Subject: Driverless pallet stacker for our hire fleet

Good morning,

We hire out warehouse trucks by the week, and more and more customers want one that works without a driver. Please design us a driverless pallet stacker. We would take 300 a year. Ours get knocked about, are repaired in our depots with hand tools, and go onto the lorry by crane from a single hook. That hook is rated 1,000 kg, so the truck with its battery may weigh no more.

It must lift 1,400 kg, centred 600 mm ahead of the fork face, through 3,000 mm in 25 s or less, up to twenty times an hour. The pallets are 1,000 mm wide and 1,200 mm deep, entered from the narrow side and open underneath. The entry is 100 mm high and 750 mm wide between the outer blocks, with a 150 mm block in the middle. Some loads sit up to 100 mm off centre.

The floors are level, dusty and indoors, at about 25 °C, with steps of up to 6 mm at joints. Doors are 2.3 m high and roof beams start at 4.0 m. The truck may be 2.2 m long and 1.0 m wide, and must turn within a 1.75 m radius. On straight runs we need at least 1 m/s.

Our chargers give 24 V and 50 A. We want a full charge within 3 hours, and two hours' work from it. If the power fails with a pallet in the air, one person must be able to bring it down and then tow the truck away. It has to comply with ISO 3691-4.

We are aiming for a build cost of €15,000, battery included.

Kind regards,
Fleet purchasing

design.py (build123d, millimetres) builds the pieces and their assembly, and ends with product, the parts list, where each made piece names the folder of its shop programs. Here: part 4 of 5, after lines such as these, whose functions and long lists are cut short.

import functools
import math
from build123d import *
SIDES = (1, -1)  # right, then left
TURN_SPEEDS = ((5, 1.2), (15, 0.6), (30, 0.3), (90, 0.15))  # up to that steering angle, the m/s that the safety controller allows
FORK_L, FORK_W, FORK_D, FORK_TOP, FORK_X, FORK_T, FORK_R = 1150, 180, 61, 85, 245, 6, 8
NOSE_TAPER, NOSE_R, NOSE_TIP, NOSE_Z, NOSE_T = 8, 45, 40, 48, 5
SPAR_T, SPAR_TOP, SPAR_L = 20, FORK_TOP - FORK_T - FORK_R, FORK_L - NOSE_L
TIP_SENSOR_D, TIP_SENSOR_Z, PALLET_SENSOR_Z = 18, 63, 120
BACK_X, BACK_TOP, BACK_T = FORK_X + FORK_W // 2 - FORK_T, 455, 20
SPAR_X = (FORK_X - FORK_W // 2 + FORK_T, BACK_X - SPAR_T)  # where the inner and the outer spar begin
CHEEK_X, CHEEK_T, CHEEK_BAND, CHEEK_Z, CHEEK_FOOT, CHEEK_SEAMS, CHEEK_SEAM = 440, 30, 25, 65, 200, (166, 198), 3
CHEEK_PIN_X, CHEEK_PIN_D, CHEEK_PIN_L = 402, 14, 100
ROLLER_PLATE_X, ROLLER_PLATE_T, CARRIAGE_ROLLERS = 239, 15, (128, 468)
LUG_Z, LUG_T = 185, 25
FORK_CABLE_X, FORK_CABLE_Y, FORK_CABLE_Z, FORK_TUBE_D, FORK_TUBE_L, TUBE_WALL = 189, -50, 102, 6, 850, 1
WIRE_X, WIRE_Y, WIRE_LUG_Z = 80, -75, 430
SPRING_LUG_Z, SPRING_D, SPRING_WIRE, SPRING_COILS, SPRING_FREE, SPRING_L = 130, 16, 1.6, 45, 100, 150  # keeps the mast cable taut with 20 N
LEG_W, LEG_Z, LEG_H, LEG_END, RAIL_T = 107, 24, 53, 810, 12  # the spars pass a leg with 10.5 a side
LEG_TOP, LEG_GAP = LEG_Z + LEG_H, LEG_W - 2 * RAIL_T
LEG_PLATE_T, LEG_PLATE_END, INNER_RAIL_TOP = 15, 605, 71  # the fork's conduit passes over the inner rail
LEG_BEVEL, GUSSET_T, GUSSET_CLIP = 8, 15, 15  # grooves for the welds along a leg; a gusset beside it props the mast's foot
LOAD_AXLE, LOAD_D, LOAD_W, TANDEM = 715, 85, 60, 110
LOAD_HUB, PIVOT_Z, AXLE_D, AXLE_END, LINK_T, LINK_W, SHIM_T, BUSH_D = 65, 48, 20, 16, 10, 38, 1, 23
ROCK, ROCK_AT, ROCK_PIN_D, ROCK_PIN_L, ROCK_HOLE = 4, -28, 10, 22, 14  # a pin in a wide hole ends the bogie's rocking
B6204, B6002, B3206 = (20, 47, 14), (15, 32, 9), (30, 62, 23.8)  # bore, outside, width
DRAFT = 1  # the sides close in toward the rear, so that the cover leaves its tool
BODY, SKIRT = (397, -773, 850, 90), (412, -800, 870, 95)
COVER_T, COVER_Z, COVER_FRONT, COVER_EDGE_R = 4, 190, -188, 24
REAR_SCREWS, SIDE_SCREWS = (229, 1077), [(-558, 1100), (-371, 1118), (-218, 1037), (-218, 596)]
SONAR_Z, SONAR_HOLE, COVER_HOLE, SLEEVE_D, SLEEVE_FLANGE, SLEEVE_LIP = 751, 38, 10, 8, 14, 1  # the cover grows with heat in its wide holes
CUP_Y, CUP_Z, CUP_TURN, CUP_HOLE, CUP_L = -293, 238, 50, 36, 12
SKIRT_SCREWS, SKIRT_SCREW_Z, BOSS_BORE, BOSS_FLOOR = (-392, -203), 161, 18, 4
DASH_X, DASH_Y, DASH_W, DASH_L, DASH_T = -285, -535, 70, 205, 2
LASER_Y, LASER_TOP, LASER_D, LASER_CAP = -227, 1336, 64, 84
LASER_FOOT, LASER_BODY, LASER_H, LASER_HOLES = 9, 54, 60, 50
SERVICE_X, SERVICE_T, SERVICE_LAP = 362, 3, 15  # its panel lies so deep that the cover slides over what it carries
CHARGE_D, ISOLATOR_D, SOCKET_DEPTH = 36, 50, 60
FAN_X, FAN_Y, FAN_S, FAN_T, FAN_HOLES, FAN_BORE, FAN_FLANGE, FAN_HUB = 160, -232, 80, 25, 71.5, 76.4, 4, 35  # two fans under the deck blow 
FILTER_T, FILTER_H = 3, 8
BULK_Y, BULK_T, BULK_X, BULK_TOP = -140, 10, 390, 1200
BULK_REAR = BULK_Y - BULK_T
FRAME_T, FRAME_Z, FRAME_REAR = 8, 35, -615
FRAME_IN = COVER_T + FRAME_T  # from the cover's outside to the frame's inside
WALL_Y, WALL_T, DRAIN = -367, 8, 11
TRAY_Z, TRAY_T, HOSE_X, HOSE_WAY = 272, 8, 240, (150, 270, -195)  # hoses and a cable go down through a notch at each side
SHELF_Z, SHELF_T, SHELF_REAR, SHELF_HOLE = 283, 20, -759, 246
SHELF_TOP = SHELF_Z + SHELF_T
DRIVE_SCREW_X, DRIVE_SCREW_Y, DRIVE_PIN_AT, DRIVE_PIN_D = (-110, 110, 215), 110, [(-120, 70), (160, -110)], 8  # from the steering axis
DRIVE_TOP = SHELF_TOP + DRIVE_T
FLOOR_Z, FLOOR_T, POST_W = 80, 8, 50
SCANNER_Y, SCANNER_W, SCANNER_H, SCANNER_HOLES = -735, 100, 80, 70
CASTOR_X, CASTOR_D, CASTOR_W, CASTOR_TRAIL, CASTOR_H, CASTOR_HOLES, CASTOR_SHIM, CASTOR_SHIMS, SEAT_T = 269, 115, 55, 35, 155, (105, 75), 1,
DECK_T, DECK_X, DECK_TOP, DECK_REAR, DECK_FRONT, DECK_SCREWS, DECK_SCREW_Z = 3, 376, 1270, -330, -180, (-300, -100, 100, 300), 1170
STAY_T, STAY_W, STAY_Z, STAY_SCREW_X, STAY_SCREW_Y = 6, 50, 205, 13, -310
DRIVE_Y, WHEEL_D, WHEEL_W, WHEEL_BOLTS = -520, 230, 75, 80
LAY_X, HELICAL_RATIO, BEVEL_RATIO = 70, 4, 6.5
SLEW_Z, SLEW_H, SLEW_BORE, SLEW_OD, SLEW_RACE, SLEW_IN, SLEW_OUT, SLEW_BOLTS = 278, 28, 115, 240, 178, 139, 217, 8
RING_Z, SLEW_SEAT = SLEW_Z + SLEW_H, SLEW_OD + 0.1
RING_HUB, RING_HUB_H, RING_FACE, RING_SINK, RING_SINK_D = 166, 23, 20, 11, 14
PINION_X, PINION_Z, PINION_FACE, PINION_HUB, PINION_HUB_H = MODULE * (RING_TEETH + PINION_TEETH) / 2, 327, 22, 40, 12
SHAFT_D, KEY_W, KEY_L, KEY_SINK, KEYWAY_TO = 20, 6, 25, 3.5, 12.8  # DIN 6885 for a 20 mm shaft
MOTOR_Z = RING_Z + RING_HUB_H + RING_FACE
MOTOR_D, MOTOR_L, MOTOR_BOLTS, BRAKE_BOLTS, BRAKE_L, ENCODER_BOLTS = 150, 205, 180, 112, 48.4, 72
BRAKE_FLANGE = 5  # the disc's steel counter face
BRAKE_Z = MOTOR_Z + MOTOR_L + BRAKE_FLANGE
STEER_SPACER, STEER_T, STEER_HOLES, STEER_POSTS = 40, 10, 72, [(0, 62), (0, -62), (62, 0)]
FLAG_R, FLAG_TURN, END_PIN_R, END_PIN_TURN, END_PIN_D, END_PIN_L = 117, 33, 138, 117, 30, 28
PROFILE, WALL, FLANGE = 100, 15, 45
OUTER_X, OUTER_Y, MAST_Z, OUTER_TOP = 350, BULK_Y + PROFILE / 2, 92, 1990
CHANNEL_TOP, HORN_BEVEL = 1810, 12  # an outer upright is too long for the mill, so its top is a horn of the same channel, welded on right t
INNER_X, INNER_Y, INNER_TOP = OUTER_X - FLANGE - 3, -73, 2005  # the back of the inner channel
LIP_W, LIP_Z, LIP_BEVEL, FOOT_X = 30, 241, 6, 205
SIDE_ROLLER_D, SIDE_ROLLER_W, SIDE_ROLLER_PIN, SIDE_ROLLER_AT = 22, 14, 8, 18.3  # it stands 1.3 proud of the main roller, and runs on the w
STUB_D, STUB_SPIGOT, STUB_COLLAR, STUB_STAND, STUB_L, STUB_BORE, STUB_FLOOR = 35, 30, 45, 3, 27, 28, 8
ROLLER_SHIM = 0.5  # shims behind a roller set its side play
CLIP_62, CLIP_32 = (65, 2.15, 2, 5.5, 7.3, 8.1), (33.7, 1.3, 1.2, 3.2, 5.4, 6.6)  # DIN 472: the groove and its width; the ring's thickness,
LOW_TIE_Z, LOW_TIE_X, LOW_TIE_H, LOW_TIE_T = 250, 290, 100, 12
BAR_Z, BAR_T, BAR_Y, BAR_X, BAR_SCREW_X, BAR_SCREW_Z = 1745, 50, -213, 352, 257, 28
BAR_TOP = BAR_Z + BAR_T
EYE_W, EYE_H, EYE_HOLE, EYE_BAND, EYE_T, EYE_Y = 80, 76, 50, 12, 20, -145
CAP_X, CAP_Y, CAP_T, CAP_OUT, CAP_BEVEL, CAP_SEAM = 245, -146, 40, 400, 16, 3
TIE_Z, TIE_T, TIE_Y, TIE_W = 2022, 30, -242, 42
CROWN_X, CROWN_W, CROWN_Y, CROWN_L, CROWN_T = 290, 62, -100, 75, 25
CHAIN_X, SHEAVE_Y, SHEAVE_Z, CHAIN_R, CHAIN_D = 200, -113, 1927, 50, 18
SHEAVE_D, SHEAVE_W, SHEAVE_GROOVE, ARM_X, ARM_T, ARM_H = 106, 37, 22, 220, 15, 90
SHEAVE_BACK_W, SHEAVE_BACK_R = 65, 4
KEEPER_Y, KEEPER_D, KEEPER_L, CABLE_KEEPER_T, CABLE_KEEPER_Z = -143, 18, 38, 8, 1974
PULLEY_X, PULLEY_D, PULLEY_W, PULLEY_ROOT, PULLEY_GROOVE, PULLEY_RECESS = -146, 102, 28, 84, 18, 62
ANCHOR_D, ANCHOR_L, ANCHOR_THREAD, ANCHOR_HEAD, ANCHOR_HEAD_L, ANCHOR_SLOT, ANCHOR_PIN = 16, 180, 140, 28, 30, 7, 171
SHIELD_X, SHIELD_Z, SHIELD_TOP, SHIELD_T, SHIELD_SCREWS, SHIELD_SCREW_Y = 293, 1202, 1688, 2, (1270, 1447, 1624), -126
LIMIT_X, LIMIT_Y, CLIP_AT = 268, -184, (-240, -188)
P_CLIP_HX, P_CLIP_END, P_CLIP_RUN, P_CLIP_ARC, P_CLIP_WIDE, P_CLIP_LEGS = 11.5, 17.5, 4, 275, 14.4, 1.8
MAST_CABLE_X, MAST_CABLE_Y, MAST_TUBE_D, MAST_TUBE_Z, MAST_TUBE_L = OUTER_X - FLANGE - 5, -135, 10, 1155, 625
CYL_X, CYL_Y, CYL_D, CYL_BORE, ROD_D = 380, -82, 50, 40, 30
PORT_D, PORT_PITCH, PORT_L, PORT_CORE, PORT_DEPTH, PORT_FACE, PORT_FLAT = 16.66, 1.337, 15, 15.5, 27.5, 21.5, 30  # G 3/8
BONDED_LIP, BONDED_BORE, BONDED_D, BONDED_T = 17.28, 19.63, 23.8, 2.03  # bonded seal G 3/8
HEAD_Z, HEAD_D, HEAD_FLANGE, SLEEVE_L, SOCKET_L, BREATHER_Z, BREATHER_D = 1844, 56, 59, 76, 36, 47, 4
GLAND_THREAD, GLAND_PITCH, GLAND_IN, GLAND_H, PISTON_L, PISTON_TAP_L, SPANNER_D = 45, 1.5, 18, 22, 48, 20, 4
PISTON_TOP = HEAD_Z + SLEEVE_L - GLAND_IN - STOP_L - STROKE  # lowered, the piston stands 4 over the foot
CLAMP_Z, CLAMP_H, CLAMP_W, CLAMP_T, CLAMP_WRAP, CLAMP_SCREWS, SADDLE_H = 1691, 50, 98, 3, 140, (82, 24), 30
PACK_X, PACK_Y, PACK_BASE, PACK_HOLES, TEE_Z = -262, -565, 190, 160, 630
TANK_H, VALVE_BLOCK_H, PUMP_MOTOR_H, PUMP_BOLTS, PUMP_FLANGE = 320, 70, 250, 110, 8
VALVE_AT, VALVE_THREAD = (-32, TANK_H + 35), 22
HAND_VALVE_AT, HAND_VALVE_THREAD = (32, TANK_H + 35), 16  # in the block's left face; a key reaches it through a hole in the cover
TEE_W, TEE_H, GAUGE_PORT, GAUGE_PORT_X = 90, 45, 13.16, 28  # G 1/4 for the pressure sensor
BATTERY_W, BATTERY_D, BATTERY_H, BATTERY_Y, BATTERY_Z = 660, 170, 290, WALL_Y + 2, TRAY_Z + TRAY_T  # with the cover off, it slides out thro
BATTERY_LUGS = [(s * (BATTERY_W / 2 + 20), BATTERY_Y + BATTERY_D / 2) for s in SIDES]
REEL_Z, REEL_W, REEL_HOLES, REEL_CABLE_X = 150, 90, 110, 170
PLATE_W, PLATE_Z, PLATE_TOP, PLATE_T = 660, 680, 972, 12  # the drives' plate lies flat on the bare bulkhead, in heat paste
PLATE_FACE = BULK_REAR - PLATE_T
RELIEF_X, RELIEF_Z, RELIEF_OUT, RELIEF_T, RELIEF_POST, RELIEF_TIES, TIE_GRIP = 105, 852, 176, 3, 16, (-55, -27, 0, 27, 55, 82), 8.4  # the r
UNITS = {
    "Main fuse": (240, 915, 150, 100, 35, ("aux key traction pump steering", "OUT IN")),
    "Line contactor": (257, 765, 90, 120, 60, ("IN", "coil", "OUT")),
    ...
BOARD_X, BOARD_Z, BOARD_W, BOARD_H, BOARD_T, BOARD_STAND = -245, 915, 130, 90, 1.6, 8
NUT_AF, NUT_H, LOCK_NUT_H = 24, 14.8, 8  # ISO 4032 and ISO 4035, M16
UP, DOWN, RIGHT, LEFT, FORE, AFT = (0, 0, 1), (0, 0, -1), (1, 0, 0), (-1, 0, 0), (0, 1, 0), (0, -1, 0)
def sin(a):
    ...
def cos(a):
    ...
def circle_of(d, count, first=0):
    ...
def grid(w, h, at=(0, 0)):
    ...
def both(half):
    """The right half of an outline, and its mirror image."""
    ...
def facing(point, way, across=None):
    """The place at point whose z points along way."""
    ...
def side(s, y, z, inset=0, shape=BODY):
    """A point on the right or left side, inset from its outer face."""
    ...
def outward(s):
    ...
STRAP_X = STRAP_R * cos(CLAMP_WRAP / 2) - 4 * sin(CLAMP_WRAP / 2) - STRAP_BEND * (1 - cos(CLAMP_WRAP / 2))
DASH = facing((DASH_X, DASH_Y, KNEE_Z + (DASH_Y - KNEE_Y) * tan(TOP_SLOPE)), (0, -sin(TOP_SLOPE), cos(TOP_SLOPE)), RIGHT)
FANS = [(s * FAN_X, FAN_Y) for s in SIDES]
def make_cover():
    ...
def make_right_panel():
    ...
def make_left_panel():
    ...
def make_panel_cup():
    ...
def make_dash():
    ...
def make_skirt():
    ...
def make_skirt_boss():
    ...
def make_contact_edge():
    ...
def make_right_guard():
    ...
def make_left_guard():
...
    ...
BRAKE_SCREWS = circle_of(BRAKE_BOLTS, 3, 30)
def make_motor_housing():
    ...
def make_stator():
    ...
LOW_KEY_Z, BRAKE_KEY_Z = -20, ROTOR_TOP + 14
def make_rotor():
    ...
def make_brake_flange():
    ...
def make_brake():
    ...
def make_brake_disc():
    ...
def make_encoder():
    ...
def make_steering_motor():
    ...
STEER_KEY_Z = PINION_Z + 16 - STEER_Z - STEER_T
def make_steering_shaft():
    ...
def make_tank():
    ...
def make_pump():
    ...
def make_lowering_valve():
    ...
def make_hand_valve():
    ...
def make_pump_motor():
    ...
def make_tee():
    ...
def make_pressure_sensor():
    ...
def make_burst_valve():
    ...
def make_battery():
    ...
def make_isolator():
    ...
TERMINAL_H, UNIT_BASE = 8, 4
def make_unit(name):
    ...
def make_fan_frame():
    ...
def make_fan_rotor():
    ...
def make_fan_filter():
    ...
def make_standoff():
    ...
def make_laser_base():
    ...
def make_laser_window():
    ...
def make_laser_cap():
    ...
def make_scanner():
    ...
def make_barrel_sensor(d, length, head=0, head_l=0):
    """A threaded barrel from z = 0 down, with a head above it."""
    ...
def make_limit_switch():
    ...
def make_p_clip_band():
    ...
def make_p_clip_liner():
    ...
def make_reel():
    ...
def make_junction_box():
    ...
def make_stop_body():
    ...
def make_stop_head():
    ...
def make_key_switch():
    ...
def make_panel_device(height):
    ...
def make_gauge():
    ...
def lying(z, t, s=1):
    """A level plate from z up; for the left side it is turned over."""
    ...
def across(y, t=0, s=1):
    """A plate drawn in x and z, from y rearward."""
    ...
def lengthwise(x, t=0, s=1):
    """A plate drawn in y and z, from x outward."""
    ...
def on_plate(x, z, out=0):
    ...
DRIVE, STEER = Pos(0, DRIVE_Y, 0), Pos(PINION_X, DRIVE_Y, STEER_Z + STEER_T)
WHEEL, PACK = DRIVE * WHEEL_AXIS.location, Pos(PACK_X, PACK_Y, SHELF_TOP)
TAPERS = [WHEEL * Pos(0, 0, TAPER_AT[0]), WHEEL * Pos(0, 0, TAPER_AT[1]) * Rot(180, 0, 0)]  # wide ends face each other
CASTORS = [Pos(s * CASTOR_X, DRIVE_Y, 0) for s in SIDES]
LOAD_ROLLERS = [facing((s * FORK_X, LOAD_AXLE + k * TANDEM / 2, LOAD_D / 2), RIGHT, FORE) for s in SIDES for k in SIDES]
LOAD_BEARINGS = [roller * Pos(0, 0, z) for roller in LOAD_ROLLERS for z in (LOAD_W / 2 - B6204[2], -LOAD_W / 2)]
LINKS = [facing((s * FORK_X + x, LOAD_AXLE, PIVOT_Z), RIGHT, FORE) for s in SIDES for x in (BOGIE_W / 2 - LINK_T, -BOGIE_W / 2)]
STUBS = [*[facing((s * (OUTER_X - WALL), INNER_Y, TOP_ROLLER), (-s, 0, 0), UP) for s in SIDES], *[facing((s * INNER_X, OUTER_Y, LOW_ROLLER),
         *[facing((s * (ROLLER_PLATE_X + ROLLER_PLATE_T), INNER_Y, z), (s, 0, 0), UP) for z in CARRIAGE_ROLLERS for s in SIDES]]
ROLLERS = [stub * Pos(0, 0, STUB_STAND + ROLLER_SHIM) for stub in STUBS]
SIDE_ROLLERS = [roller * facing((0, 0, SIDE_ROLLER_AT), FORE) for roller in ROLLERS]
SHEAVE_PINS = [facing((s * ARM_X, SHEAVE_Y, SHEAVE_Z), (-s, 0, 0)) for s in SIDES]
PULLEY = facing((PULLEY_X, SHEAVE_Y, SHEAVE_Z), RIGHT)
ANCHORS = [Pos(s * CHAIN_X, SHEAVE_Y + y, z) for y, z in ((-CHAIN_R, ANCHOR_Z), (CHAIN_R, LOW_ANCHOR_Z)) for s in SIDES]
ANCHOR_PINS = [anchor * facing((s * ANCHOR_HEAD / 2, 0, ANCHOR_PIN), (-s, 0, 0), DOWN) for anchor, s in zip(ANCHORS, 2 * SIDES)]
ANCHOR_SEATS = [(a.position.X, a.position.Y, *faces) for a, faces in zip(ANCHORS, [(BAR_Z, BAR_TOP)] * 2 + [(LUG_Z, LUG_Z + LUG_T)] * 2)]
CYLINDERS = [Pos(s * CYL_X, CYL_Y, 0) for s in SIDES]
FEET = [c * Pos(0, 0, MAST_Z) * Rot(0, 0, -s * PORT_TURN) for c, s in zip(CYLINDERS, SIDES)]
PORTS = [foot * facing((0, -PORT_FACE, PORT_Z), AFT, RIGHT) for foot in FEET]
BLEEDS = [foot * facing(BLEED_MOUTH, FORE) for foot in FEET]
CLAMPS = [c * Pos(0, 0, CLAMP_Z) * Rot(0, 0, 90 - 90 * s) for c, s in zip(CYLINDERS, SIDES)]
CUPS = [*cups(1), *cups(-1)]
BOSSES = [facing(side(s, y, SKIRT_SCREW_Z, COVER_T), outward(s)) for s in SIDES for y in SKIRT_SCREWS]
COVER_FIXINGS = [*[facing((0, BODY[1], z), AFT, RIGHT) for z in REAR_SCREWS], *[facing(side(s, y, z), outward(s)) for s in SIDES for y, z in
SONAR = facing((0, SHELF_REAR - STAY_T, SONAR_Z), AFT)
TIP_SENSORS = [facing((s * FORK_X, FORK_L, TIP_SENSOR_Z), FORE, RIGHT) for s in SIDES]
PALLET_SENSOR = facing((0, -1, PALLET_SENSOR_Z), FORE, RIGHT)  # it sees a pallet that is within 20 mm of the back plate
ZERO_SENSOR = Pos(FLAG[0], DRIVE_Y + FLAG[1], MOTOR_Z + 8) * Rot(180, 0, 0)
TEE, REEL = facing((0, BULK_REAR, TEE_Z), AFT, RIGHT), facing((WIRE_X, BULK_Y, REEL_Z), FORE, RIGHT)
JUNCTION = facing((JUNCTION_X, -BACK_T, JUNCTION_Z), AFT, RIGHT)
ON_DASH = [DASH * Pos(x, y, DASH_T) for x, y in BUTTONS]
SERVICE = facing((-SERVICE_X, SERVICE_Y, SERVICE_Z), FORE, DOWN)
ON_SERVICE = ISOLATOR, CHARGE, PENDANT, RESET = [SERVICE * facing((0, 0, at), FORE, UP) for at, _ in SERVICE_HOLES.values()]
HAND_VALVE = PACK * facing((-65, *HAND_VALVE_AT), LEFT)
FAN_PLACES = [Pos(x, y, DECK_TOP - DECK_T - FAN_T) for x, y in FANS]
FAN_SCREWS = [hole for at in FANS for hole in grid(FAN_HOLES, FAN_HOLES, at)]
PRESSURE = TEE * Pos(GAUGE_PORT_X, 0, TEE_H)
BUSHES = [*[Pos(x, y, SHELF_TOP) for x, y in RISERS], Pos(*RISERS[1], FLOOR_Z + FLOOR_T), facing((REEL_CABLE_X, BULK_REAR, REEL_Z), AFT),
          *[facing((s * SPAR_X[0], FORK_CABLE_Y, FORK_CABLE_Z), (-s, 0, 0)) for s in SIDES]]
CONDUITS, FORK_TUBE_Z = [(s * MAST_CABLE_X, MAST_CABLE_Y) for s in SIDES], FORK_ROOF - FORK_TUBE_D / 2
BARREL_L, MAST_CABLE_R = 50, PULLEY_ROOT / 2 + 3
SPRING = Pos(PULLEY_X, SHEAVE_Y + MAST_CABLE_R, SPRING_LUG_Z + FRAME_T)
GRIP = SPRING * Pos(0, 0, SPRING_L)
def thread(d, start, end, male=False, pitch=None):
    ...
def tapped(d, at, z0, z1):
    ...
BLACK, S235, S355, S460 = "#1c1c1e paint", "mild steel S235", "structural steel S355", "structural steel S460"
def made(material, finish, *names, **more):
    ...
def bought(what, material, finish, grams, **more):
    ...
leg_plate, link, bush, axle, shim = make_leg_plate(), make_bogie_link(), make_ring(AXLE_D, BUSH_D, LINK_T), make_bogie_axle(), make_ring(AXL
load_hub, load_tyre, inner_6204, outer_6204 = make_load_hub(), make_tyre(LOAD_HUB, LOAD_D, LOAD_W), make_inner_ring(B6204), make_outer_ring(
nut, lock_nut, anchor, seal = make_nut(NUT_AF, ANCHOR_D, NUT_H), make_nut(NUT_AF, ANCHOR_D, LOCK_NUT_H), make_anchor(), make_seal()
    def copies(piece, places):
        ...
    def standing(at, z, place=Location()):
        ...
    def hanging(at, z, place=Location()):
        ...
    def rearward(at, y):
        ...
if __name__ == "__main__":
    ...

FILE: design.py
    def moved(places, z):
        return [place * Pos(0, 0, z) for place in places]

    assembly = Compound(children=[
        across(BULK_Y) * make_bulkhead(),  # Bulkhead-1
        *copies(make_leg_rail(), [lengthwise(FORK_X + LEG_GAP / 2, RAIL_T, s) for s in SIDES]),  # Leg rail
        *copies(make_inner_rail(), [lengthwise(FORK_X - LEG_W / 2, RAIL_T, s) for s in SIDES]),  # Inner rail
        *copies(leg_plate, [Pos(s * FORK_X, 0, 0) * place for s in SIDES for place in (lying(LEG_Z, LEG_PLATE_T, -1), lying(LEG_TOP - LEG_PLATE_T, LEG_PLATE_T))]),  # Leg plate
        across(WALL_Y) * make_cross_wall(),  # Cross wall-1
        Pos(0, 0, TRAY_Z) * make_tray(),  # Tray-1
        *copies(make_side_frame(), [facing(side(s, 0, 0, FRAME_IN if s > 0 else COVER_T), outward(s) * s, (s * sin(DRAFT), cos(DRAFT), 0)) for s in SIDES]),  # Side frame
        *copies(make_cup_pad(), moved(CUPS[::2], -FRAME_IN - FRAME_T)),  # Cup pad
        SERVICE * make_service_panel(),  # Service panel-1
        *copies(make_corner_post(), moved(CUPS[1::2], -FRAME_IN - FRAME_T)),  # Corner post
        *copies(make_castor_seat(), [lying(CASTOR_H + CASTOR_SHIMS * CASTOR_SHIM, SEAT_T, s) for s in SIDES]),  # Castor seat
        Pos(0, 0, FLOOR_Z) * make_rear_floor(),  # Rear floor-1
        Pos(0, 0, SHELF_Z) * make_shelf(),  # Shelf-1
        *copies(make_end_pin(), standing(END_PINS, SHELF_Z - END_PIN_L)),  # End pin
        *copies(make_mast_foot(), [lying(LEG_TOP, MAST_Z - LEG_TOP, s) for s in SIDES]),  # Mast foot
        *copies(make_foot_gusset(), [across(BULK_Y + PROFILE, GUSSET_T, s) for s in SIDES]),  # Foot gusset
        Pos(OUTER_X, OUTER_Y, MAST_Z) * Rot(0, 0, 90) * make_right_upright(),  # Right upright-1
        Pos(-OUTER_X, OUTER_Y, MAST_Z) * Rot(0, 0, -90) * make_left_upright(),  # Left upright-1
        Pos(OUTER_X, OUTER_Y, CHANNEL_TOP) * Rot(0, 0, 90) * make_right_roller_horn(),  # Right roller horn-1
        Pos(-OUTER_X, OUTER_Y, CHANNEL_TOP) * Rot(0, 0, -90) * make_left_roller_horn(),  # Left roller horn-1
        Pos(0, 0, BAR_Z) * make_crossbar(),  # Crossbar-1
        *copies(make_button_screw(8, 12), rearward(both([(BAR_SCREW_X, BAR_Z + BAR_SCREW_Z)]), BAR_Y)),  # Crossbar rear screw
        Pos(0, 0, BAR_TOP) * across(EYE_Y) * make_lifting_eye(),  # Lifting eye-1
        *copies(make_mast_conduit(), standing(CONDUITS, MAST_TUBE_Z)),  # Mast conduit
        *copies(make_saddle(), CLAMPS),  # Saddle
        Location() * make_right_guard(),  # Right guard-1
        Location() * make_left_guard(),  # Left guard-1
        Location() * make_right_shield(),  # Right shield-1
        Location() * make_left_shield(),  # Left shield-1
        *copies(make_button_screw(5, 10), [facing((s * (OUTER_X + SHIELD_T), SHIELD_SCREW_Y, z), (s, 0, 0)) for s in SIDES for z in SHIELD_SCREWS]),  # Shield screw
        *copies(link, LINKS),  # Bogie link
        *copies(bush, LINKS),  # Bogie bush
        *copies(axle, moved(LOAD_ROLLERS, -BOGIE_W / 2)),  # Bogie axle
        *copies(shim, [roller * Pos(0, 0, z) for roller in LOAD_ROLLERS for z in (LOAD_W / 2, -LOAD_W / 2 - SHIM_T)]),  # Shim
        *copies(load_hub, LOAD_ROLLERS),  # Load roller hub
        *copies(load_tyre, LOAD_ROLLERS),  # Load roller tyre
        *copies(inner_6204, LOAD_BEARINGS),  # Load bearing inner
        *copies(outer_6204, LOAD_BEARINGS),  # Load bearing outer
        *copies(make_bogie_pin(), [facing((s * FORK_X - LEG_W / 2, LOAD_AXLE, PIVOT_Z), RIGHT) for s in SIDES]),  # Bogie pin
        *copies(make_rock_pin(), [facing((s * FORK_X + k * s * LEG_W / 2, LOAD_AXLE + ROCK_AT, PIVOT_Z), (-k * s, 0, 0), AFT) for s in SIDES for k in SIDES]),  # Rock pin
        *copies(make_set_screw(6, 12), [Pos(s * FORK_X + k * (LEG_W - RAIL_T) / 2, LOAD_AXLE, PIVOT_Z + BOGIE_PIN[2][0] / 2 + 12) for s in SIDES for k in SIDES]),  # Bogie set screw
        *copies(make_castor_shim(), [c * Pos(0, 0, CASTOR_H + n * CASTOR_SHIM) for c in CASTORS for n in range(CASTOR_SHIMS)]),  # Castor shim
        *copies(make_castor_plate(), CASTORS),  # Castor plate
        *copies(make_castor_fork(), CASTORS),  # Castor fork
        *copies(make_castor_wheel(), [c * CASTOR_AXLE.location for c in CASTORS]),  # Castor wheel
        *copies(make_cap_screw(10, 25), [p for c in CASTORS for p in hanging(grid(*CASTOR_HOLES), CASTOR_H - 8, c)]),  # Castor screw
        DRIVE * Pos(0, 0, SHELF_TOP) * make_drive_plate(),  # Drive plate-1
        *copies(make_cap_screw(12, 35), standing(DRIVE_SCREWS, DRIVE_TOP, DRIVE)),  # Drive plate screw
        *copies(make_spring_pin(), standing(DRIVE_PIN_AT, DRIVE_TOP, DRIVE)),  # Drive plate pin
        DRIVE * Pos(0, 0, SLEW_Z) * make_slew_outer(),  # Slewing ring outer-1
        DRIVE * Pos(0, 0, SLEW_Z) * make_slew_inner(),  # Slewing ring inner-1
        *copies(make_cap_screw(8, 35), hanging(SLEW_TAPS, SLEW_Z + 9, DRIVE)),  # Slewing screw
        DRIVE * make_gear_case(),  # Gear case-1
        WHEEL * make_wheel_shaft(),  # Wheel shaft-1
        *copies(make_taper_cup(), TAPERS),  # Taper cup
        *copies(make_taper_cone(), TAPERS),  # Taper cone
        WHEEL * Pos(0, 0, 1) * make_ring(45, 62, 8),  # Shaft seal-1
        DRIVE * Pos(LAY_X, 0, 0) * make_layshaft(),  # Layshaft-1
        DRIVE * Pos(LAY_X, 0, 198) * make_ring(20, 42, 34),  # Layshaft bearing-1
        DRIVE * make_input_shaft(),  # Input shaft-1
        DRIVE * Pos(0, 0, 274) * make_ring(30, 55, 26),  # Input bearing-1
        WHEEL * make_wheel_hub(),  # Wheel hub-1
        WHEEL * make_tyre(190, WHEEL_D, WHEEL_W),  # Wheel tyre-1
        *copies(make_cap_screw(10, 25), hanging(circle_of(WHEEL_BOLTS, 5), -30, WHEEL)),  # Wheel screw
        DRIVE * Pos(0, 0, RING_Z) * make_gear_ring(),  # Gear ring-1
        *copies(make_cap_screw(8, 70), standing(CASE_TAPS, MOTOR_Z - RING_SINK, DRIVE)),  # Ring screw
        DRIVE * Pos(*FLAG, MOTOR_Z) * make_cap_screw(6, 12),  # Flag screw-1
        DRIVE * Pos(0, 0, MOTOR_Z) * make_motor_housing(),  # Motor housing-1
        DRIVE * Pos(0, 0, MOTOR_Z) * make_stator(),  # Stator-1
        DRIVE * Pos(0, 0, MOTOR_Z) * make_rotor(),  # Rotor-1
        *copies(make_ring(25, 52, 15), [DRIVE * Pos(0, 0, MOTOR_Z + z) for z in (5, MOTOR_L - 20)]),  # Motor bearing
        *copies(make_key(), [shaft * facing((SHAFT_D / 2 - KEY_SINK, 0, z), RIGHT, UP) for shaft, z in ((DRIVE, MOTOR_Z + LOW_KEY_Z), (STEER, STEER_KEY_Z), (DRIVE, MOTOR_Z + BRAKE_KEY_Z))]),  # Key
        *copies(make_cap_screw(8, 25), standing(MOTOR_TAPS, MOTOR_Z + 12, DRIVE)),  # Motor screw
        DRIVE * Pos(0, 0, BRAKE_Z - BRAKE_FLANGE) * make_brake_flange(),  # Brake flange-1
        DRIVE * Pos(0, 0, BRAKE_Z) * make_brake(),  # Brake-1
        DRIVE * Pos(0, 0, BRAKE_Z) * make_brake_disc(),  # Brake disc-1
        *copies(make_cap_screw(6, 65), standing(BRAKE_SCREWS, BRAKE_Z + BRAKE_L, DRIVE)),  # Brake screw
        DRIVE * Pos(0, 0, BRAKE_Z + BRAKE_L) * make_encoder(),  # Encoder-1
        *copies(make_cap_screw(3, 8), standing(circle_of(ENCODER_BOLTS, 2), BRAKE_Z + BRAKE_L + 2, DRIVE)),  # Encoder screw
        STEER * Pos(0, 0, -STEER_T) * make_steering_plate(),  # Steering plate-1
        *copies(make_steering_spacer(), standing(POSTS, DRIVE_TOP, DRIVE)),  # Steering spacer
        *copies(make_cap_screw(8, 65), standing(STEER_POSTS, 0, STEER)),  # Steering plate screw
        STEER * make_steering_motor(),  # Steering motor-1
        STEER * make_steering_shaft(),  # Steering shaft-1
        *copies(make_cap_screw(6, 20), standing(grid(STEER_HOLES, STEER_HOLES), 10, STEER)),  # Steering motor screw
        Pos(PINION_X, DRIVE_Y, PINION_Z) * make_pinion(),  # Pinion-1
        facing((PINION_X - SHAFT_D / 2 - 10, DRIVE_Y, PINION_Z + PINION_FACE + PINION_HUB_H / 2), LEFT) * make_set_screw(6, 10),  # Pinion set screw-1
        ZERO_SENSOR * make_barrel_sensor(12, BARREL_L),  # Zero sensor-1
        STEER * Pos(FLAG[0] - PINION_X, FLAG[1], 0) * make_nut(17, 12, 4),  # Zero sensor nut-1
        *copies(make_cylinder_foot(), FEET),  # Cylinder foot
        *copies(make_cylinder_tube(), moved(CYLINDERS, TUBE_Z)),  # Cylinder tube
        *copies(make_cylinder_head(), moved(CLAMPS, HEAD_Z - CLAMP_Z)),  # Cylinder head
        *copies(make_gland(), moved(CYLINDERS, HEAD_Z + SLEEVE_L)),  # Gland
        *copies(make_ring(ROD_D + 0.06, GUIDE_D, GUIDE_L), moved(CYLINDERS, HEAD_Z + SLEEVE_L + GUIDE_Z)),  # Rod bush
        *copies(make_rod(), moved(CYLINDERS, PISTON_TOP)),  # Rod
        *copies(make_piston(), moved(CYLINDERS, PISTON_TOP - PISTON_L)),  # Piston
        *copies(make_ring(BAND_ROOT, CYL_BORE - 0.06, BAND_W - 0.2), moved(CYLINDERS, PISTON_TOP - PISTON_L + BAND_Z)),  # Guide band
        *copies(make_stop_tube(), moved(CYLINDERS, PISTON_TOP)),  # Stop tube
        *copies(seal, [p for c in CYLINDERS for p in hanging([(0, 0)], PISTON_TOP - PISTON_L + PISTON_SEAL_Z + SEAL_SLOT, c)]),  # Seal
        *copies(make_wiper(), moved(CYLINDERS, HEAD_Z + SLEEVE_L + GLAND_H - WIPER_H)),  # Wiper
        *copies(make_set_screw(12, 35), moved(CYLINDERS, PISTON_TOP + 18)),  # Piston stud
        *copies(make_hex_bolt(12, 60), moved(CYLINDERS, INNER_TOP + CAP_T)),  # Rod bolt
        *copies(make_ring(BONDED_BORE, BONDED_D, BONDED_T), PORTS),  # Bonded seal ring
        *copies(make_bonded_lip(), PORTS),  # Bonded seal lip
        *copies(make_burst_valve(), moved(PORTS, BONDED_T)),  # Burst valve
        *copies(make_bleed_screw(), BLEEDS),  # Bleed screw

        *copies(make_strap(), CLAMPS),  # Strap
        *copies(make_cap_screw(6, 16), [c * facing((STRAP_X + CLAMP_T / 2, y, z), RIGHT) for c in CLAMPS for y, z in grid(*CLAMP_SCREWS, (0, CLAMP_H / 2))]),  # Strap screw
        Pos(INNER_X, INNER_Y, MAST_Z) * Rot(0, 0, 90) * make_right_inner_upright(),  # Right inner upright-1
        Pos(-INNER_X, INNER_Y, MAST_Z) * Rot(0, 0, -90) * make_left_inner_upright(),  # Left inner upright-1
        *copies(make_mast_lip(), [facing((s * INNER_X, INNER_Y - PROFILE / 2, z), FORE, (0, 0, s)) for s, z in zip(SIDES, (LIP_Z, INNER_TOP))]),  # Mast lip
        facing((-LOW_TIE_X, INNER_Y - (PROFILE + LOW_TIE_T) / 2, LOW_TIE_Z + LOW_TIE_H / 2), RIGHT, UP) * make_low_tie(),  # Low tie-1
        Pos(0, 0, INNER_TOP) * make_right_cap(),  # Right cap-1
        Pos(0, 0, INNER_TOP) * make_left_cap(),  # Left cap-1
        *copies(make_crown(), [Pos(s * (CROWN_X + CROWN_W / 2), CROWN_Y, INNER_TOP + CAP_T) for s in SIDES]),  # Crown
        Pos(0, 0, TIE_Z) * make_top_tie(),  # Top tie-1
        *copies(make_sheave_arm(), [lengthwise(ARM_X, ARM_T, s) for s in SIDES]),  # Sheave arm
        *copies(make_sheave_back(), [Pos(s * (ARM_X + ARM_T + SHEAVE_BACK_W / 2), ARM_REAR + WALL / 2, SHEAVE_Z - ARM_H / 2) for s in SIDES]),  # Sheave back
        *copies(make_keeper(), [Pos(s * CHAIN_X, KEEPER_Y, TIE_Z - KEEPER_L) for s in SIDES]),  # Keeper
        across(KEEPER_Y + CABLE_KEEPER_T / 2) * make_cable_keeper(),  # Cable keeper-1
        *copies(make_sheave_pin(), SHEAVE_PINS),  # Sheave pin
        *copies(make_sheave(), moved(SHEAVE_PINS, ARM_X - CHAIN_X)),  # Sheave
        *copies(make_inner_ring(B3206), moved(SHEAVE_PINS, SHEAVE_STAND)),  # Sheave bearing inner
        *copies(make_outer_ring(B3206), moved(SHEAVE_PINS, SHEAVE_STAND)),  # Sheave bearing outer
        *copies(make_bore_clip(CLIP_62), moved(SHEAVE_PINS, SHEAVE_STAND + B3206[2])),  # Sheave circlip
        PULLEY * make_pulley(),  # Pulley-1
        PULLEY * Pos(0, 0, PULLEY_ROOT_X - PULLEY_X) * make_pulley_axle(),  # Pulley axle-1
        PULLEY * Pos(0, 0, -B6002[2] / 2) * make_inner_ring(B6002),  # Pulley bearing inner-1
        PULLEY * Pos(0, 0, -B6002[2] / 2) * make_outer_ring(B6002),  # Pulley bearing outer-1
        PULLEY * Pos(0, 0, B6002[2] / 2) * make_bore_clip(CLIP_32),  # Pulley circlip-1
        PULLEY * Pos(0, 0, B6002[2] / 2) * make_ring(10.5, 20, 2),  # Pulley washer-1
        PULLEY * Pos(0, 0, B6002[2] / 2 + 2) * make_hex_bolt(10, 60),  # Pulley bolt-1
        *copies(make_stub(), STUBS),  # Stub
        *copies(make_roller_inner(), ROLLERS),  # Mast roller inner
        *copies(make_roller_tyre(), ROLLERS),  # Mast roller outer
        *copies(make_ring(SIDE_ROLLER_PIN, SIDE_ROLLER_D, SIDE_ROLLER_W), moved(SIDE_ROLLERS, -SIDE_ROLLER_W / 2)),  # Side roller
        *copies(make_ring(STUB_D + 0.1, STUB_COLLAR, ROLLER_SHIM), moved(STUBS, STUB_STAND)),  # Roller shim
        *copies(make_circlip(), moved(SHEAVE_PINS, CLIP_Z)),  # Circlip
        *copies(anchor, ANCHORS),  # Anchor
        *copies(make_chain_end(), ANCHORS),  # Chain end
        *copies(make_anchor_pin(), ANCHOR_PINS),  # Anchor pin
        *copies(make_e_clip(), moved(ANCHOR_PINS, ANCHOR_HEAD + 0.3)),  # Anchor clip
        *copies(nut, [*[Pos(x, y, high) for x, y, _, high in ANCHOR_SEATS], *[Pos(x, y, low - NUT_H) for x, y, low, _ in ANCHOR_SEATS]]),  # Anchor nut
        *copies(lock_nut, [Pos(x, y, low - NUT_H - LOCK_NUT_H) for x, y, low, _ in ANCHOR_SEATS]),  # Lock nut
        across(0) * make_back_plate(),  # Back plate-1
        *copies(make_cheek(), [across(0, CHEEK_T, s) for s in SIDES]),  # Cheek
        *copies(make_cheek_pin(), [Pos(s * CHEEK_PIN_X, -CHEEK_T / 2, CHEEK_FOOT) for s in SIDES]),  # Cheek pin
        *copies(make_roller_plate(), [lengthwise(ROLLER_PLATE_X, ROLLER_PLATE_T, s) for s in SIDES]),  # Roller plate
        *copies(make_anchor_lug(), [lying(LUG_Z, LUG_T, s) for s in SIDES]),  # Anchor lug
        *copies(make_wire_lug(), [Pos(WIRE_X, 0, WIRE_LUG_Z), Pos(PULLEY_X, 0, SPRING_LUG_Z)]),  # Wire lug
        SPRING * make_cable_spring(),  # Cable spring-1
        GRIP * make_cable_grip(),  # Cable grip-1
        *copies(make_fork(), [facing((s * FORK_X, 0, 0), FORE, LEFT) for s in SIDES]),  # Fork
        *copies(make_spar(), [lengthwise(SPAR_X[1], SPAR_T, s) for s in SIDES]),  # Spar
        *copies(make_inner_spar(), [lengthwise(SPAR_X[0], SPAR_T, s) for s in SIDES]),  # Inner spar
        *copies(make_fork_conduit(), [facing((s * FORK_CABLE_X, 0, FORK_TUBE_Z), FORE) for s in SIDES]),  # Fork conduit
        *copies(make_nose_top(), [Pos(s * FORK_X, 0, FORK_TOP - FORK_T) for s in SIDES]),  # Nose top
        *copies(make_nose_rim(), [Pos(s * FORK_X, 0, 0) for s in SIDES]),  # Nose rim
        *copies(make_barrel_sensor(TIP_SENSOR_D, BARREL_L), TIP_SENSORS),  # Tip sensor
        *copies(make_nut(24, TIP_SENSOR_D, 4), [*moved(TIP_SENSORS, -NOSE_T - 4), PALLET_SENSOR * Pos(0, 0, 1 - BACK_T - 4)]),  # Tip sensor nut
        PALLET_SENSOR * make_barrel_sensor(TIP_SENSOR_D, BARREL_L),  # Pallet sensor-1
        JUNCTION * make_junction_box(),  # Junction box-1
        *copies(make_cap_screw(5, 12), rearward(JUNCTION_SCREWS, -BACK_T - 4)),  # Junction screw
        REEL * make_reel(),  # Height encoder-1
        *copies(make_cap_screw(5, 12), standing([(s * REEL_HOLES / 2, 0) for s in SIDES], 4, REEL)),  # Height encoder screw
        Pos(LIMIT_X, LIMIT_Y, BAR_TOP) * make_limit_switch(),  # Limit switch-1
        Pos(*CLIP_AT, BAR_TOP) * Rot(0, 0, -90) * make_p_clip_band(),  # P-clip band-1
        Pos(*CLIP_AT, BAR_TOP) * Rot(0, 0, -90) * make_p_clip_liner(),  # P-clip liner-1
        *copies(make_cap_screw(5, 10), [*standing(LIMIT_SCREWS, BAR_TOP + 4), Pos(CLIP_AT[0], CLIP_AT[1] - P_CLIP_HX, BAR_TOP + P_CLIP_LEGS)]),  # Crossbar screw
        *copies(make_cable_bush(), BUSHES),  # Cable bush
        *copies(make_conduit_grommet(), [*standing(CONDUITS, MAST_TUBE_Z + MAST_TUBE_L), *hanging(CONDUITS, MAST_TUBE_Z)]),  # Conduit grommet
        PACK * make_tank(),  # Tank-1
        PACK * make_pump(),  # Pump-1
        PACK * make_lowering_valve(),  # Lowering valve-1
        HAND_VALVE * make_hand_valve(),  # Hand valve-1
        PACK * make_pump_motor(),  # Pump motor-1
        *copies(make_cap_screw(6, 90), standing(grid(PUMP_BOLTS, PUMP_BOLTS), TANK_H + VALVE_BLOCK_H + PUMP_FLANGE, PACK)),  # Pump screw
        *copies(make_cap_screw(8, 20), standing(grid(PACK_HOLES, PACK_HOLES), 6, PACK)),  # Pack screw
        TEE * make_tee(),  # Tee-1
        PRESSURE * make_pressure_sensor(),  # Pressure sensor-1
        *copies(make_cap_screw(6, 16), rearward(BULK_TAPS[6], BULK_REAR - 6)),  # Tee screw
        Pos(0, BATTERY_Y, BATTERY_Z) * make_battery(),  # Battery-1
        *copies(make_cap_screw(10, 16), standing(BATTERY_LUGS, BATTERY_Z + 6)),  # Battery screw
        across(PLATE_FACE + PLATE_T) * make_electrical_plate(),  # Electrical plate-1
        across(PLATE_FACE + PLATE_T) * make_control_plate(),  # Control plate-1
        *copies(make_cap_screw(8, 20), rearward(PLATE_SCREWS + CONTROL_SCREWS, PLATE_FACE)),  # Plate screw
        on_plate(*UNITS["Main fuse"][:2]) * make_unit("Main fuse"),  # Main fuse-1
        on_plate(*UNITS["Line contactor"][:2]) * make_unit("Line contactor"),  # Line contactor-1
        on_plate(*UNITS["Contactor"][:2]) * make_unit("Contactor"),  # Contactor-1
        on_plate(*UNITS["Traction drive"][:2]) * make_unit("Traction drive"),  # Traction drive-1
        on_plate(*UNITS["Pump drive"][:2]) * make_unit("Pump drive"),  # Pump drive-1
        on_plate(*UNITS["Steering drive"][:2]) * make_unit("Steering drive"),  # Steering drive-1
        on_plate(*UNITS["Converter"][:2]) * make_unit("Converter"),  # Converter-1
        on_plate(*UNITS["Safety controller"][:2]) * make_unit("Safety controller"),  # Safety controller-1
        on_plate(*UNITS["Computer"][:2]) * make_unit("Computer"),  # Computer-1
        on_plate(*UNITS["Horn"][:2]) * make_unit("Horn"),  # Horn-1
        on_plate(*UNITS["Antenna"][:2]) * make_unit("Antenna"),  # Antenna-1
        *copies(make_cap_screw(5, 12), rearward(screws_of(UNITS), PLATE_FACE - UNIT_BASE)),  # Unit screw
        *copies(make_relief_post(), rearward(RELIEF_SCREWS, PLATE_FACE)),  # Relief post
        on_plate(0, RELIEF_Z, RELIEF_L) * make_relief_rail(),  # Relief rail-1
        *copies(make_button_screw(6, 25), [facing((x, PLATE_FACE + PLATE_T, z), FORE) for x, z in RELIEF_SCREWS]),  # Post screw
        *copies(make_button_screw(6, 12), rearward(RELIEF_SCREWS, PLATE_FACE - RELIEF_OUT)),  # Rail screw
        *copies(make_cable_tie(), [facing((x, PLATE_FACE - RELIEF_OUT, RELIEF_Z), DOWN, RIGHT) for x in RELIEF_TIES]),  # Cable tie
        *copies(make_standoff(), rearward(BOARD_SCREWS, PLATE_FACE)),  # Standoff
        on_plate(BOARD_X, BOARD_Z, BOARD_STAND) * make_board(),  # Board-1
        *copies(make_cap_screw(3, 6), rearward(BOARD_SCREWS, PLATE_FACE - BOARD_STAND - BOARD_T)),  # Board screw
        lengthwise(0) * make_deck(),  # Deck-1
        *copies(make_cap_screw(8, 12), rearward(BULK_TAPS[8][:4], BULK_REAR - DECK_T)),  # Deck screw
        Pos(0, LASER_Y, DECK_TOP) * make_laser_base(),  # Laser base-1
        Pos(0, LASER_Y, DECK_TOP) * make_laser_window(),  # Laser window-1
        Pos(0, LASER_Y, DECK_TOP) * make_laser_cap(),  # Laser cap-1
        *copies(make_button_screw(5, 10), hanging(grid(LASER_HOLES, LASER_HOLES, (0, LASER_Y)), DECK_TOP - DECK_T)),  # Laser screw
        *copies(make_fan_frame(), FAN_PLACES),  # Fan frame
        *copies(make_fan_rotor(), FAN_PLACES),  # Fan rotor
        *copies(make_fan_filter(), standing(FANS, DECK_TOP)),  # Fan filter
        *copies(make_button_screw(4, 16), standing(FAN_SCREWS, DECK_TOP + FILTER_T)),  # Fan screw
        *copies(make_nut(7, 4, 3.2), hanging(FAN_SCREWS, DECK_TOP - DECK_T - FAN_FLANGE)),  # Fan nut
        CHARGE * make_barrel_sensor(CHARGE_D, SOCKET_DEPTH, 48, 12),  # Charging socket-1
        CHARGE * Pos(0, 0, -SERVICE_T - 6) * make_nut(46, CHARGE_D, 6),  # Charging socket nut-1
        ISOLATOR * make_isolator(),  # Isolator-1
        ISOLATOR * Pos(0, 0, -SERVICE_T - 6) * make_nut(60, ISOLATOR_D, 6),  # Isolator nut-1
        PENDANT * make_panel_device(16),  # Pendant socket-1
        RESET * make_panel_device(9),  # Reset button-1
        *copies(make_nut(27, 22, 5), moved([PENDANT, RESET], -SERVICE_T - 5)),  # Service nut
        lengthwise(0) * make_stay(),  # Stay-1
        *copies(make_button_screw(6, 16), rearward([(s * STAY_SCREW_X, SHELF_Z + SHELF_T / 2) for s in SIDES], SHELF_REAR - STAY_T)),  # Stay foot screw
        *copies(make_button_screw(6, 10), standing([(s * STAY_SCREW_X, STAY_SCREW_Y) for s in SIDES], DECK_TOP)),  # Stay head screw
        SONAR * make_barrel_sensor(30, BARREL_L, SONAR_HOLE - 2, 7),  # Sonar-1
        SONAR * Pos(0, 0, -STAY_T - 5) * make_nut(36, 30, 5),  # Sonar nut-1
        Pos(0, SCANNER_Y, FLOOR_Z + FLOOR_T) * make_scanner(),  # Scanner-1
        *copies(make_cap_screw(6, 16), hanging([(s * SCANNER_HOLES / 2, SCANNER_Y) for s in SIDES], FLOOR_Z)),  # Scanner screw
        Location() * make_cover(),  # Cover-1
        *copies(make_ring(6.5, 16, SHELF_REAR - STAY_T - BODY[1] - COVER_T), rearward([(0, z) for z in REAR_SCREWS], SHELF_REAR - STAY_T)),  # Cover spacer
        *copies(make_cover_sleeve(), COVER_FIXINGS),  # Cover sleeve
        *copies(make_button_screw(6, 16), moved(COVER_FIXINGS[:2], SLEEVE_LIP)),  # Rear cover screw
        *copies(make_button_screw(6, 12), moved(COVER_FIXINGS[2:], SLEEVE_LIP)),  # Side cover screw
        Location() * make_right_panel(),  # Right panel-1
        Location() * make_left_panel(),  # Left panel-1
        *copies(make_panel_cup(), moved(CUPS, -CUP_L)),  # Panel cup
        *copies(make_button_screw(6, 10), moved(CUPS, 3 - CUP_L)),  # Panel screw
        DASH * make_dash(),  # Dash-1
        ON_DASH[0] * make_stop_body(),  # Stop button-1
        ON_DASH[0] * make_stop_head(),  # Stop button head-1
        ON_DASH[1] * make_key_switch(),  # Key switch-1
        ON_DASH[2] * make_gauge(),  # Gauge-1
        *copies(make_nut(27, 22, 5), moved(ON_DASH, -DASH_T - COVER_T - 5)),  # Dash nut
        Location() * make_skirt(),  # Skirt-1
        *copies(make_skirt_boss(), BOSSES),  # Skirt boss
        *copies(make_cap_screw(8, 12), moved(BOSSES, BOSS_FLOOR)),  # Skirt screw
        Location() * make_contact_edge(),  # Contact edge-1
    ])

    GEARBOX, MOTOR = "helical-bevel drive gearbox 26:1 for a 230 mm wheel", "AC traction motor 24 V 1.25 kW 2600 rpm, 75 A"
    SLEWING, STEERING = "sealed crossed roller slewing ring 115 x 240 x 28, through holes", "planetary gear motor 24 V 165 W, 80:1, two-channel absolute encoder"
    CASTOR, BONDED = "sprung stabiliser swivel castor, 115 x 55 polyurethane, 400 kg, 800 N preload, 8 mm travel, 155 high", "bonded seal G 3/8, 17.28 x 23.8 x 2.03, nitrile, 400 bar"
    LASER, MAST_ROLLER = "navigation laser scanner 360 degrees, 24 V 10 W, Ethernet", "sealed combined mast roller bearing 35 x 69.6 x 28, graded for a 70 track, 45 kN, with a 22 x 14 side roller"
    BRAKE, STOP = "spring-applied brake 16 N m, 24 V 30 W, bore 20, 128 x 48.4, with steel friction flange, varistor, and a latching hand release with its switch", "emergency stop button 22 mm, 42 mm head, twist release, 2 NC"
    LOAD_ROLLER, DRIVE_WHEEL = "polyurethane load roller 85 x 60 with 6204 seats, 600 kg", "polyurethane drive wheel 230 x 75, 5 holes on 80"
    P_CLIP, FAN = "P-clip 6 mm, band 12 wide, rubber-lined steel, M5", "axial fan 80 x 80 x 25, 24 V, 64 m3/h"
    SPEED_LIMITS = ", ".join(f"{speed:g} m/s to {angle} degrees" for angle, speed in TURN_SPEEDS)
    barrel = lambda d, pitch, length=BARREL_L: [thread(d, (0, 0, 0), (0, 0, -length), True, pitch)]
    nut_of = lambda d, pitch, height: [thread(d, (0, 0, 0), (0, 0, height), False, pitch)]
    valve_thread = lambda end, male: thread(VALVE_THREAD, (VALVE_AT[0], 65, VALVE_AT[1]), (VALVE_AT[0], end, VALVE_AT[1]), male, 1.5)

    pieces = {
        **made(S235, BLACK, "Bulkhead", "Cross wall", "Tray", "Side frame", "Cup pad", "Corner post", "Castor seat", "Rear floor", "Shelf", "End pin", "Right guard", "Left guard", "Right shield", "Left shield",
               "Saddle", "Strap", "Mast conduit", "Fork conduit", "Nose top", "Nose rim", "Wire lug", "Crown", "Keeper", "Cable keeper", "Service panel", "Deck", "Stay", "Dash", "Skirt", "Skirt boss"),
        **made(S355, BLACK, "Leg rail", "Inner rail", "Leg plate", "Mast foot", "Foot gusset", "Crossbar", "Lifting eye", "Low tie", "Right cap", "Left cap",
               "Top tie", "Sheave arm", "Sheave back", "Sheave pin", "Stub", "Back plate", "Cheek", "Cheek pin", "Roller plate", "Anchor lug", "Fork", "Spar", "Inner spar", "Cylinder foot", "Cylinder tube", "Bogie link"),
        **made(S460, BLACK, "Right upright", "Left upright", "Right roller horn", "Left roller horn", "Right inner upright", "Left inner upright", "Mast lip"),  # the rollers' tracks
        **made(S355, BLACK, "Cylinder head", threads=[thread(GLAND_THREAD, (0, 0, SLEEVE_L), (0, 0, THREAD_Z), False, GLAND_PITCH)]),
        **made("cast iron", BLACK, "Gland", threads=[thread(GLAND_THREAD, (0, 0, -GLAND_IN), (0, 0, -4), True, GLAND_PITCH)]),
        **made("steel C45", "blackened steel", "Sheave", "Bogie axle", "Bogie pin", "Pulley axle", "Steering spacer"),
        **made(S355, "blackened steel", "Stop tube"),
        **made("stainless steel 304", "stainless steel", "Cable spring"),
        **made("alloy steel 42CrMo4", "blackened steel", "Anchor", "Gear ring", "Pinion"),
        **made("hardened shaft steel", "chrome", "Rod"),
        **made("cast iron", "cast iron", "Piston"),
        **made(S235, "zinc steel", "Drive plate", "Steering plate", "Castor shim"),
        **made("aluminium 5052-H32", "aluminium", "Electrical plate", "Control plate", "Relief rail"),
        **made("aluminium 6061-T6", "aluminium", "Relief post"),
        **made("ABS", "#f4f4f4 plastic", "Cover", "Right panel", "Left panel"),
        **made("aluminium 6061-T6", BLACK, "Panel cup"),
        **made("PA6", "#3a3a3c plastic", "Pulley"),
        **made("FR4", "green", "Board"),
        **{name: {"bought": size, "finish": "blackened steel"} for name, size in {  # set screws, and the screws of wheels, drive, cylinders, pulley and power pack, go in with thread locker
            "Shield screw": "ISO7380 M5x10", "Bogie set screw": "ISO4026 M6x12", "Castor screw": "ISO4762 M10x25", "Slewing screw": "ISO4762 M8x35", "Wheel screw": "ISO4762 M10x25", "Ring screw": "ISO4762 M8x70",
            "Flag screw": "ISO4762 M6x12", "Motor screw": "ISO4762 M8x25", "Brake screw": "ISO4762 M6x65", "Encoder screw": "ISO4762 M3x8", "Steering plate screw": "ISO4762 M8x65", "Steering motor screw": "ISO4762 M6x20",
            "Pinion set screw": "ISO4026 M6x10", "Piston stud": "ISO4026 M12x35", "Rod bolt": "ISO4017 M12x60", "Strap screw": "ISO4762 M6x16", "Pulley washer": "ISO7089 M10", "Pulley bolt": "ISO4017 M10x60",
            "Anchor clip": "DIN6799 6", "Post screw": "ISO7380 M6x25", "Rail screw": "ISO7380 M6x12", "Anchor nut": "ISO4032 M16", "Lock nut": "ISO4035 M16", "Junction screw": "ISO4762 M5x12", "Height encoder screw": "ISO4762 M5x12", "Crossbar screw": "ISO4762 M5x10",
            "Pump screw": "ISO4762 M6x90", "Pack screw": "ISO4762 M8x20", "Tee screw": "ISO4762 M6x16", "Battery screw": "ISO4762 M10x16", "Plate screw": "ISO4762 M8x20", "Unit screw": "ISO4762 M5x12", "Board screw": "ISO4762 M3x6",
            "Deck screw": "ISO4762 M8x12", "Laser screw": "ISO7380 M5x10", "Stay foot screw": "ISO7380 M6x16", "Stay head screw": "ISO7380 M6x10", "Scanner screw": "ISO4762 M6x16", "Rear cover screw": "ISO7380 M6x16",
            "Side cover screw": "ISO7380 M6x12", "Panel screw": "ISO7380 M6x10", "Skirt screw": "ISO4762 M8x12",
            "Drive plate screw": "ISO4762 M12x35", "Crossbar rear screw": "ISO7380 M8x12", "Fan screw": "ISO7380 M4x16", "Fan nut": "ISO4032 M4"}.items()},
        **{name: {"bought": size} for name, size in {"Load bearing inner": "BEARING 6204", "Load bearing outer": "BEARING 6204", "Pulley bearing inner": "BEARING 6002", "Pulley bearing outer": "BEARING 6002"}.items()},
        "Sheave bearing inner": bought("double row ball bearing 3206 2RS, 30 x 62 x 23.8", "bearing steel", "ground steel", 100),
        "Sheave bearing outer": bought("double row ball bearing 3206 2RS, 30 x 62 x 23.8", "bearing steel", "ground steel", 190),
        "Mast roller inner": bought(MAST_ROLLER, "bearing steel", "ground steel", 235),
        "Mast roller outer": bought(MAST_ROLLER, "bearing steel", "blackened steel", 440),
        "Side roller": bought(MAST_ROLLER, "bearing steel", "ground steel", 36),
        "Circlip": bought("shaft circlip DIN 471 30 x 1.5, groove 28.6 x 1.6", "spring steel", "blackened spring steel", 3, flexible=True),
        "Sheave circlip": bought("bore circlip DIN 472 62 x 2, groove 65 x 2.15", "spring steel", "blackened spring steel", 12, flexible=True),
        "Pulley circlip": bought("bore circlip DIN 472 32 x 1.2, groove 33.7 x 1.3", "spring steel", "blackened spring steel", 2.3, flexible=True),
        "Roller shim": bought("shim ring 35 x 45 x 0.5, steel, DIN 988", "steel", "steel", 2.5),
        "Rock pin": bought("pull dowel ISO 8735 10 m6 x 22, with M6 thread", "hardened steel", "ground steel", 11),
        "Drive plate pin": bought("slotted spring pin ISO 8752 8 x 40, heavy duty, 42.76 kN", "spring steel", "oiled spring steel", 8.9),
        "Anchor pin": bought("headed anchor pin 7.94 x 31 for leaf chain BL622, grooved for its clip", "hardened steel", "blackened steel", 13),
        "Bonded seal ring": bought(BONDED, "steel", "zinc steel", 2.25),
        "Bonded seal lip": bought(BONDED, "rubber NBR", "black rubber", 0.17),
        "Cable bush": bought("push-in rubber cable bush for a 20 mm hole, bore 8", "rubber EPDM", "black rubber", 3),
        "Conduit grommet": bought("rubber end grommet for a 10 x 1 tube, bore 6.2", "rubber EPDM", "black rubber", 0.3),
        "Cable tie": bought("cable tie 3.6 x 140, nylon, 180 N", "PA6", "black plastic", 0.3, flexible=True),
        "Bogie bush": bought("wrapped composite bush 20 x 23 x 10", "steel with bronze and PTFE lining", "tin-plated steel", 8),
        "Shim": bought("shim ring 20 x 28 x 1, steel, DIN 988", "steel", "steel", 2.4),
        "Load roller hub": bought(LOAD_ROLLER, "steel", "blackened steel", 865),
        "Load roller tyre": bought(LOAD_ROLLER, "polyurethane", "#c8772c rubber", 170),
        "Castor plate": bought(CASTOR, "steel", BLACK, 1100),
        "Castor fork": bought(CASTOR, "steel", BLACK, 1400),
        "Castor wheel": bought(CASTOR, "polyurethane on cast iron", "#2c2c2e rubber", 1700),
        "Slewing ring outer": bought(SLEWING, "bearing steel", "ground steel", 3970),
        "Slewing ring inner": bought(SLEWING, "bearing steel", "ground steel", 2830),
        "Gear case": bought(GEARBOX, "cast iron", "dark grey paint", 15500, threads=tapped(8, CASE_TAPS, SLEW_Z, SLEW_Z - 12)),
        "Wheel shaft": bought(GEARBOX, "case-hardened steel", "ground steel", 3500, threads=tapped(10, circle_of(WHEEL_BOLTS, 5), -18, -4)),
        "Taper cup": bought(GEARBOX, "bearing steel", "ground steel", 106),
        "Taper cone": bought(GEARBOX, "bearing steel", "ground steel", 214),
        "Shaft seal": bought(GEARBOX, "rubber NBR", "black rubber", 20),
        "Layshaft": bought(GEARBOX, "case-hardened steel", "ground steel", 1500),
        "Layshaft bearing": bought(GEARBOX, "bearing steel", "ground steel", 180),
        "Input shaft": bought(GEARBOX, "case-hardened steel", "ground steel", 560),
        "Input bearing": bought(GEARBOX, "bearing steel", "ground steel", 240),
        "Wheel hub": bought(DRIVE_WHEEL, "cast iron", "dark grey paint", 4600),
        "Wheel tyre": bought(DRIVE_WHEEL, "polyurethane", "#2c2c2e rubber", 1200),
        "Motor housing": bought(MOTOR, "aluminium", "aluminium", 4700, threads=tapped(6, BRAKE_SCREWS, MOTOR_L, MOTOR_L - 15)),
        "Stator": bought(MOTOR, "electrical steel and copper", "copper", 9500),
        "Rotor": bought(MOTOR, "steel", "steel", 5000),
        "Motor bearing": bought(MOTOR, "bearing steel", "ground steel", 130),
        "Key": bought("parallel key DIN6885 A 6 x 6 x 25, steel C45", "steel C45", "steel", 7),
        "Brake": bought(BRAKE, "steel", "zinc steel", 2600, threads=tapped(3, circle_of(ENCODER_BOLTS, 2), BRAKE_L, BRAKE_L - 8)),
        "Brake flange": bought(BRAKE, "steel", "steel", 440),
        "Brake disc": bought(BRAKE, "steel hub, aluminium disc with linings", "black plastic", 255),

        "Encoder": bought("safety incremental encoder 58 mm with two isolated outputs, PL d, blind hollow shaft 10, 24 V", "aluminium", "aluminium", 170),
        "Steering motor": bought(STEERING, "steel and aluminium", "black paint", 4800),
        "Steering shaft": bought(STEERING, "steel", "steel", 260),
        "Zero sensor": bought("inductive sensor M12 x 1, 24 V", "brass", "nickel", 30, threads=barrel(12, 1)),
        "Zero sensor nut": bought("sensor nut M12 x 1", "brass", "nickel", 4, threads=nut_of(12, 1, 4)),
        "Seal": bought("hydraulic piston seal 40 x 30 x 7, polyurethane u-cup, sliding outside, 400 bar", "polyurethane rubber, 93 Shore A", "blue rubber", 4),
        "Guide band": bought("piston guide strip 9.5 x 1.5, bronze-filled PTFE, cut from the roll for a 40 bore", "PTFE", "#6b4a2f plastic", 5, flexible=True),
        "Rod bush": bought("wrapped composite bush 30 x 34 x 30, dry running", "steel with bronze and PTFE lining", "tin-plated steel", 45),
        "Bleed screw": bought("bleed nipple M6 x 1 with a cone seat", "steel", "zinc steel", 4, threads=barrel(6, 1, 6)),
        "Wiper": bought("rod wiper 30 x 40 x 7/10, steel-cased", "rubber NBR", "black rubber", 12),
        "Burst valve": bought("hose burst valve G 3/8, closing at 12 l/min", "steel", "zinc steel", 70, threads=barrel(PORT_D, PORT_PITCH, 12)),  # 0.32 m/s at the forks; lowering takes 7.5 l/min
        "Tee": bought("hydraulic tee block 3 x G 3/8, with a G 1/4 gauge port", "steel", "zinc steel", 850, threads=[thread(GAUGE_PORT, (GAUGE_PORT_X, 0, TEE_H), (GAUGE_PORT_X, 0, TEE_H - 14), False, PORT_PITCH)]),
        "Pressure sensor": bought("pressure transmitter G 1/4 with its seal, 250 bar, 24 V, 0 to 10 V", "stainless steel", "stainless steel", 70, threads=barrel(GAUGE_PORT, PORT_PITCH, 12)),
        "Tank": bought("oil tank 6 l for a compact power pack, with filler and breather, filled", "steel", "dark grey paint", 9500, threads=tapped(6, grid(PUMP_BOLTS, PUMP_BOLTS), TANK_H, TANK_H - 14)),
        "Pump": bought("gear pump 3.7 cm3, 10.6 l/min, on a block with check valve, 160 bar relief and two valve cavities", "aluminium", "aluminium", 4400,
                       threads=[valve_thread(43, False), thread(HAND_VALVE_THREAD, (-65, *HAND_VALVE_AT), (-45, *HAND_VALVE_AT), False, 1.5)]),
        "Lowering valve": bought("proportional lowering valve cartridge 24 V 1.2 A, shut without current, varistor in its plug", "steel", "black plastic", 400, threads=[valve_thread(47, True)]),
        "Hand valve": bought("manual emergency lowering valve cartridge M16 x 1.5, needle with 1.2 mm orifice and 5 mm hexagon socket, 250 bar", "steel", "zinc steel", 65, threads=barrel(HAND_VALVE_THREAD, 1.5, 16)),  # 0.1 m/s at the laden forks
        "Pump motor": bought("DC pump motor 24 V 3 kW 3000 rpm, 15% duty", "steel", "black paint", 14000),
        "Chain end": bought("leaf chain BL622 end link, 49 kN", "hardened steel", "blackened steel", 30),
        "Battery": bought("lithium iron phosphate battery 24 V 130 Ah in a steel case with lifting eyes, with BMS on CAN, thermistors, 400 A fuse, 350 A plug and fused 50 A charging plug", "steel", "#27466e paint", 50000),
        "Isolator": bought("lockable battery isolator 24 V 350 A, panel mount M50 x 1.5", "PA6", "black plastic", 260, threads=barrel(ISOLATOR_D, 1.5, 20)),
        "Isolator nut": bought("panel nut M50 x 1.5", "PA6", "grey plastic", 9, threads=nut_of(ISOLATOR_D, 1.5, 6)),
        "Main fuse": bought("fuse box 24 V with 250 A main, 15 A control and 5 A key-line fuse", "PA6", "black plastic", 450),
        "Line contactor": bought("line contactor 24 V 350 A, breaking 1500 A, with mirror contact", "PA6", "black plastic", 700),
        "Contactor": bought("main contactor 24 V 350 A, breaking 1500 A, with mirror contact, distribution studs and a fused 30 A outlet", "PA6", "black plastic", 850),
        "Traction drive": bought("AC motor controller 24 V 180 A, CAN, key input with pre-charge, two-channel STO", "aluminium", "dark grey plastic", 1900),
        "Pump drive": bought("DC pump controller 24 V 250 A, CAN, key input with pre-charge, two-channel STO", "aluminium", "dark grey plastic", 1400),
        "Steering drive": bought("steering controller 24 V 25 A, CAN, key input with pre-charge, two-channel STO", "aluminium", "aluminium", 700),
        "Converter": bought("isolated DC converter 24 V to 24 V 300 W", "aluminium", "aluminium", 650),
        "Safety controller": bought(f"modular two-channel safety controller 24 V 12 W, PL e, with 2 A outputs, force-guided relays and a motion monitor, set by steering angle to {SPEED_LIMITS}", "PA6", "yellow plastic", 1100),
        "Computer": bought("fanless navigation computer 24 V 40 W, CAN, Ethernet, WLAN", "aluminium", "dark grey paint", 1500),
        "Horn": bought("horn 24 V 1 A", "ABS", "black plastic", 200),
        "Antenna": bought("WLAN panel antenna", "ABS", "grey plastic", 80),
        "Charging socket": bought("keyed panel charging socket M36 x 1.5, 2 poles and a pilot pair, 50 A, with lid", "PA6", "black plastic", 110, threads=barrel(CHARGE_D, 1.5, 20)),
        "Charging socket nut": bought("panel nut M36 x 1.5", "PA6", "grey plastic", 6, threads=nut_of(CHARGE_D, 1.5, 6)),
        "Pendant socket": bought("keyed panel socket M22 x 1.5, 12 poles, with cap, for a hand pendant with enabling switch", "PA6", "black plastic", 35, threads=barrel(22, 1.5, 18)),
        "Reset button": bought("panel push button 22 mm, 1 NO, with lamp, 24 V", "PA6", "#1c50b4 plastic", 30, threads=barrel(22, 1.5, 18)),
        "Service nut": bought("panel nut M22 x 1.5", "PA6", "grey plastic", 3, threads=nut_of(22, 1.5, 5)),
        "Fan frame": bought(FAN, "pbt, glass-filled", "black plastic", 43.5),
        "Fan rotor": bought(FAN, "pbt, glass-filled, on a steel ring magnet", "dark grey plastic", 30),
        "Fan filter": bought("finger guard with washable filter mat for an 80 mm fan", "ABS", "black plastic", 15),
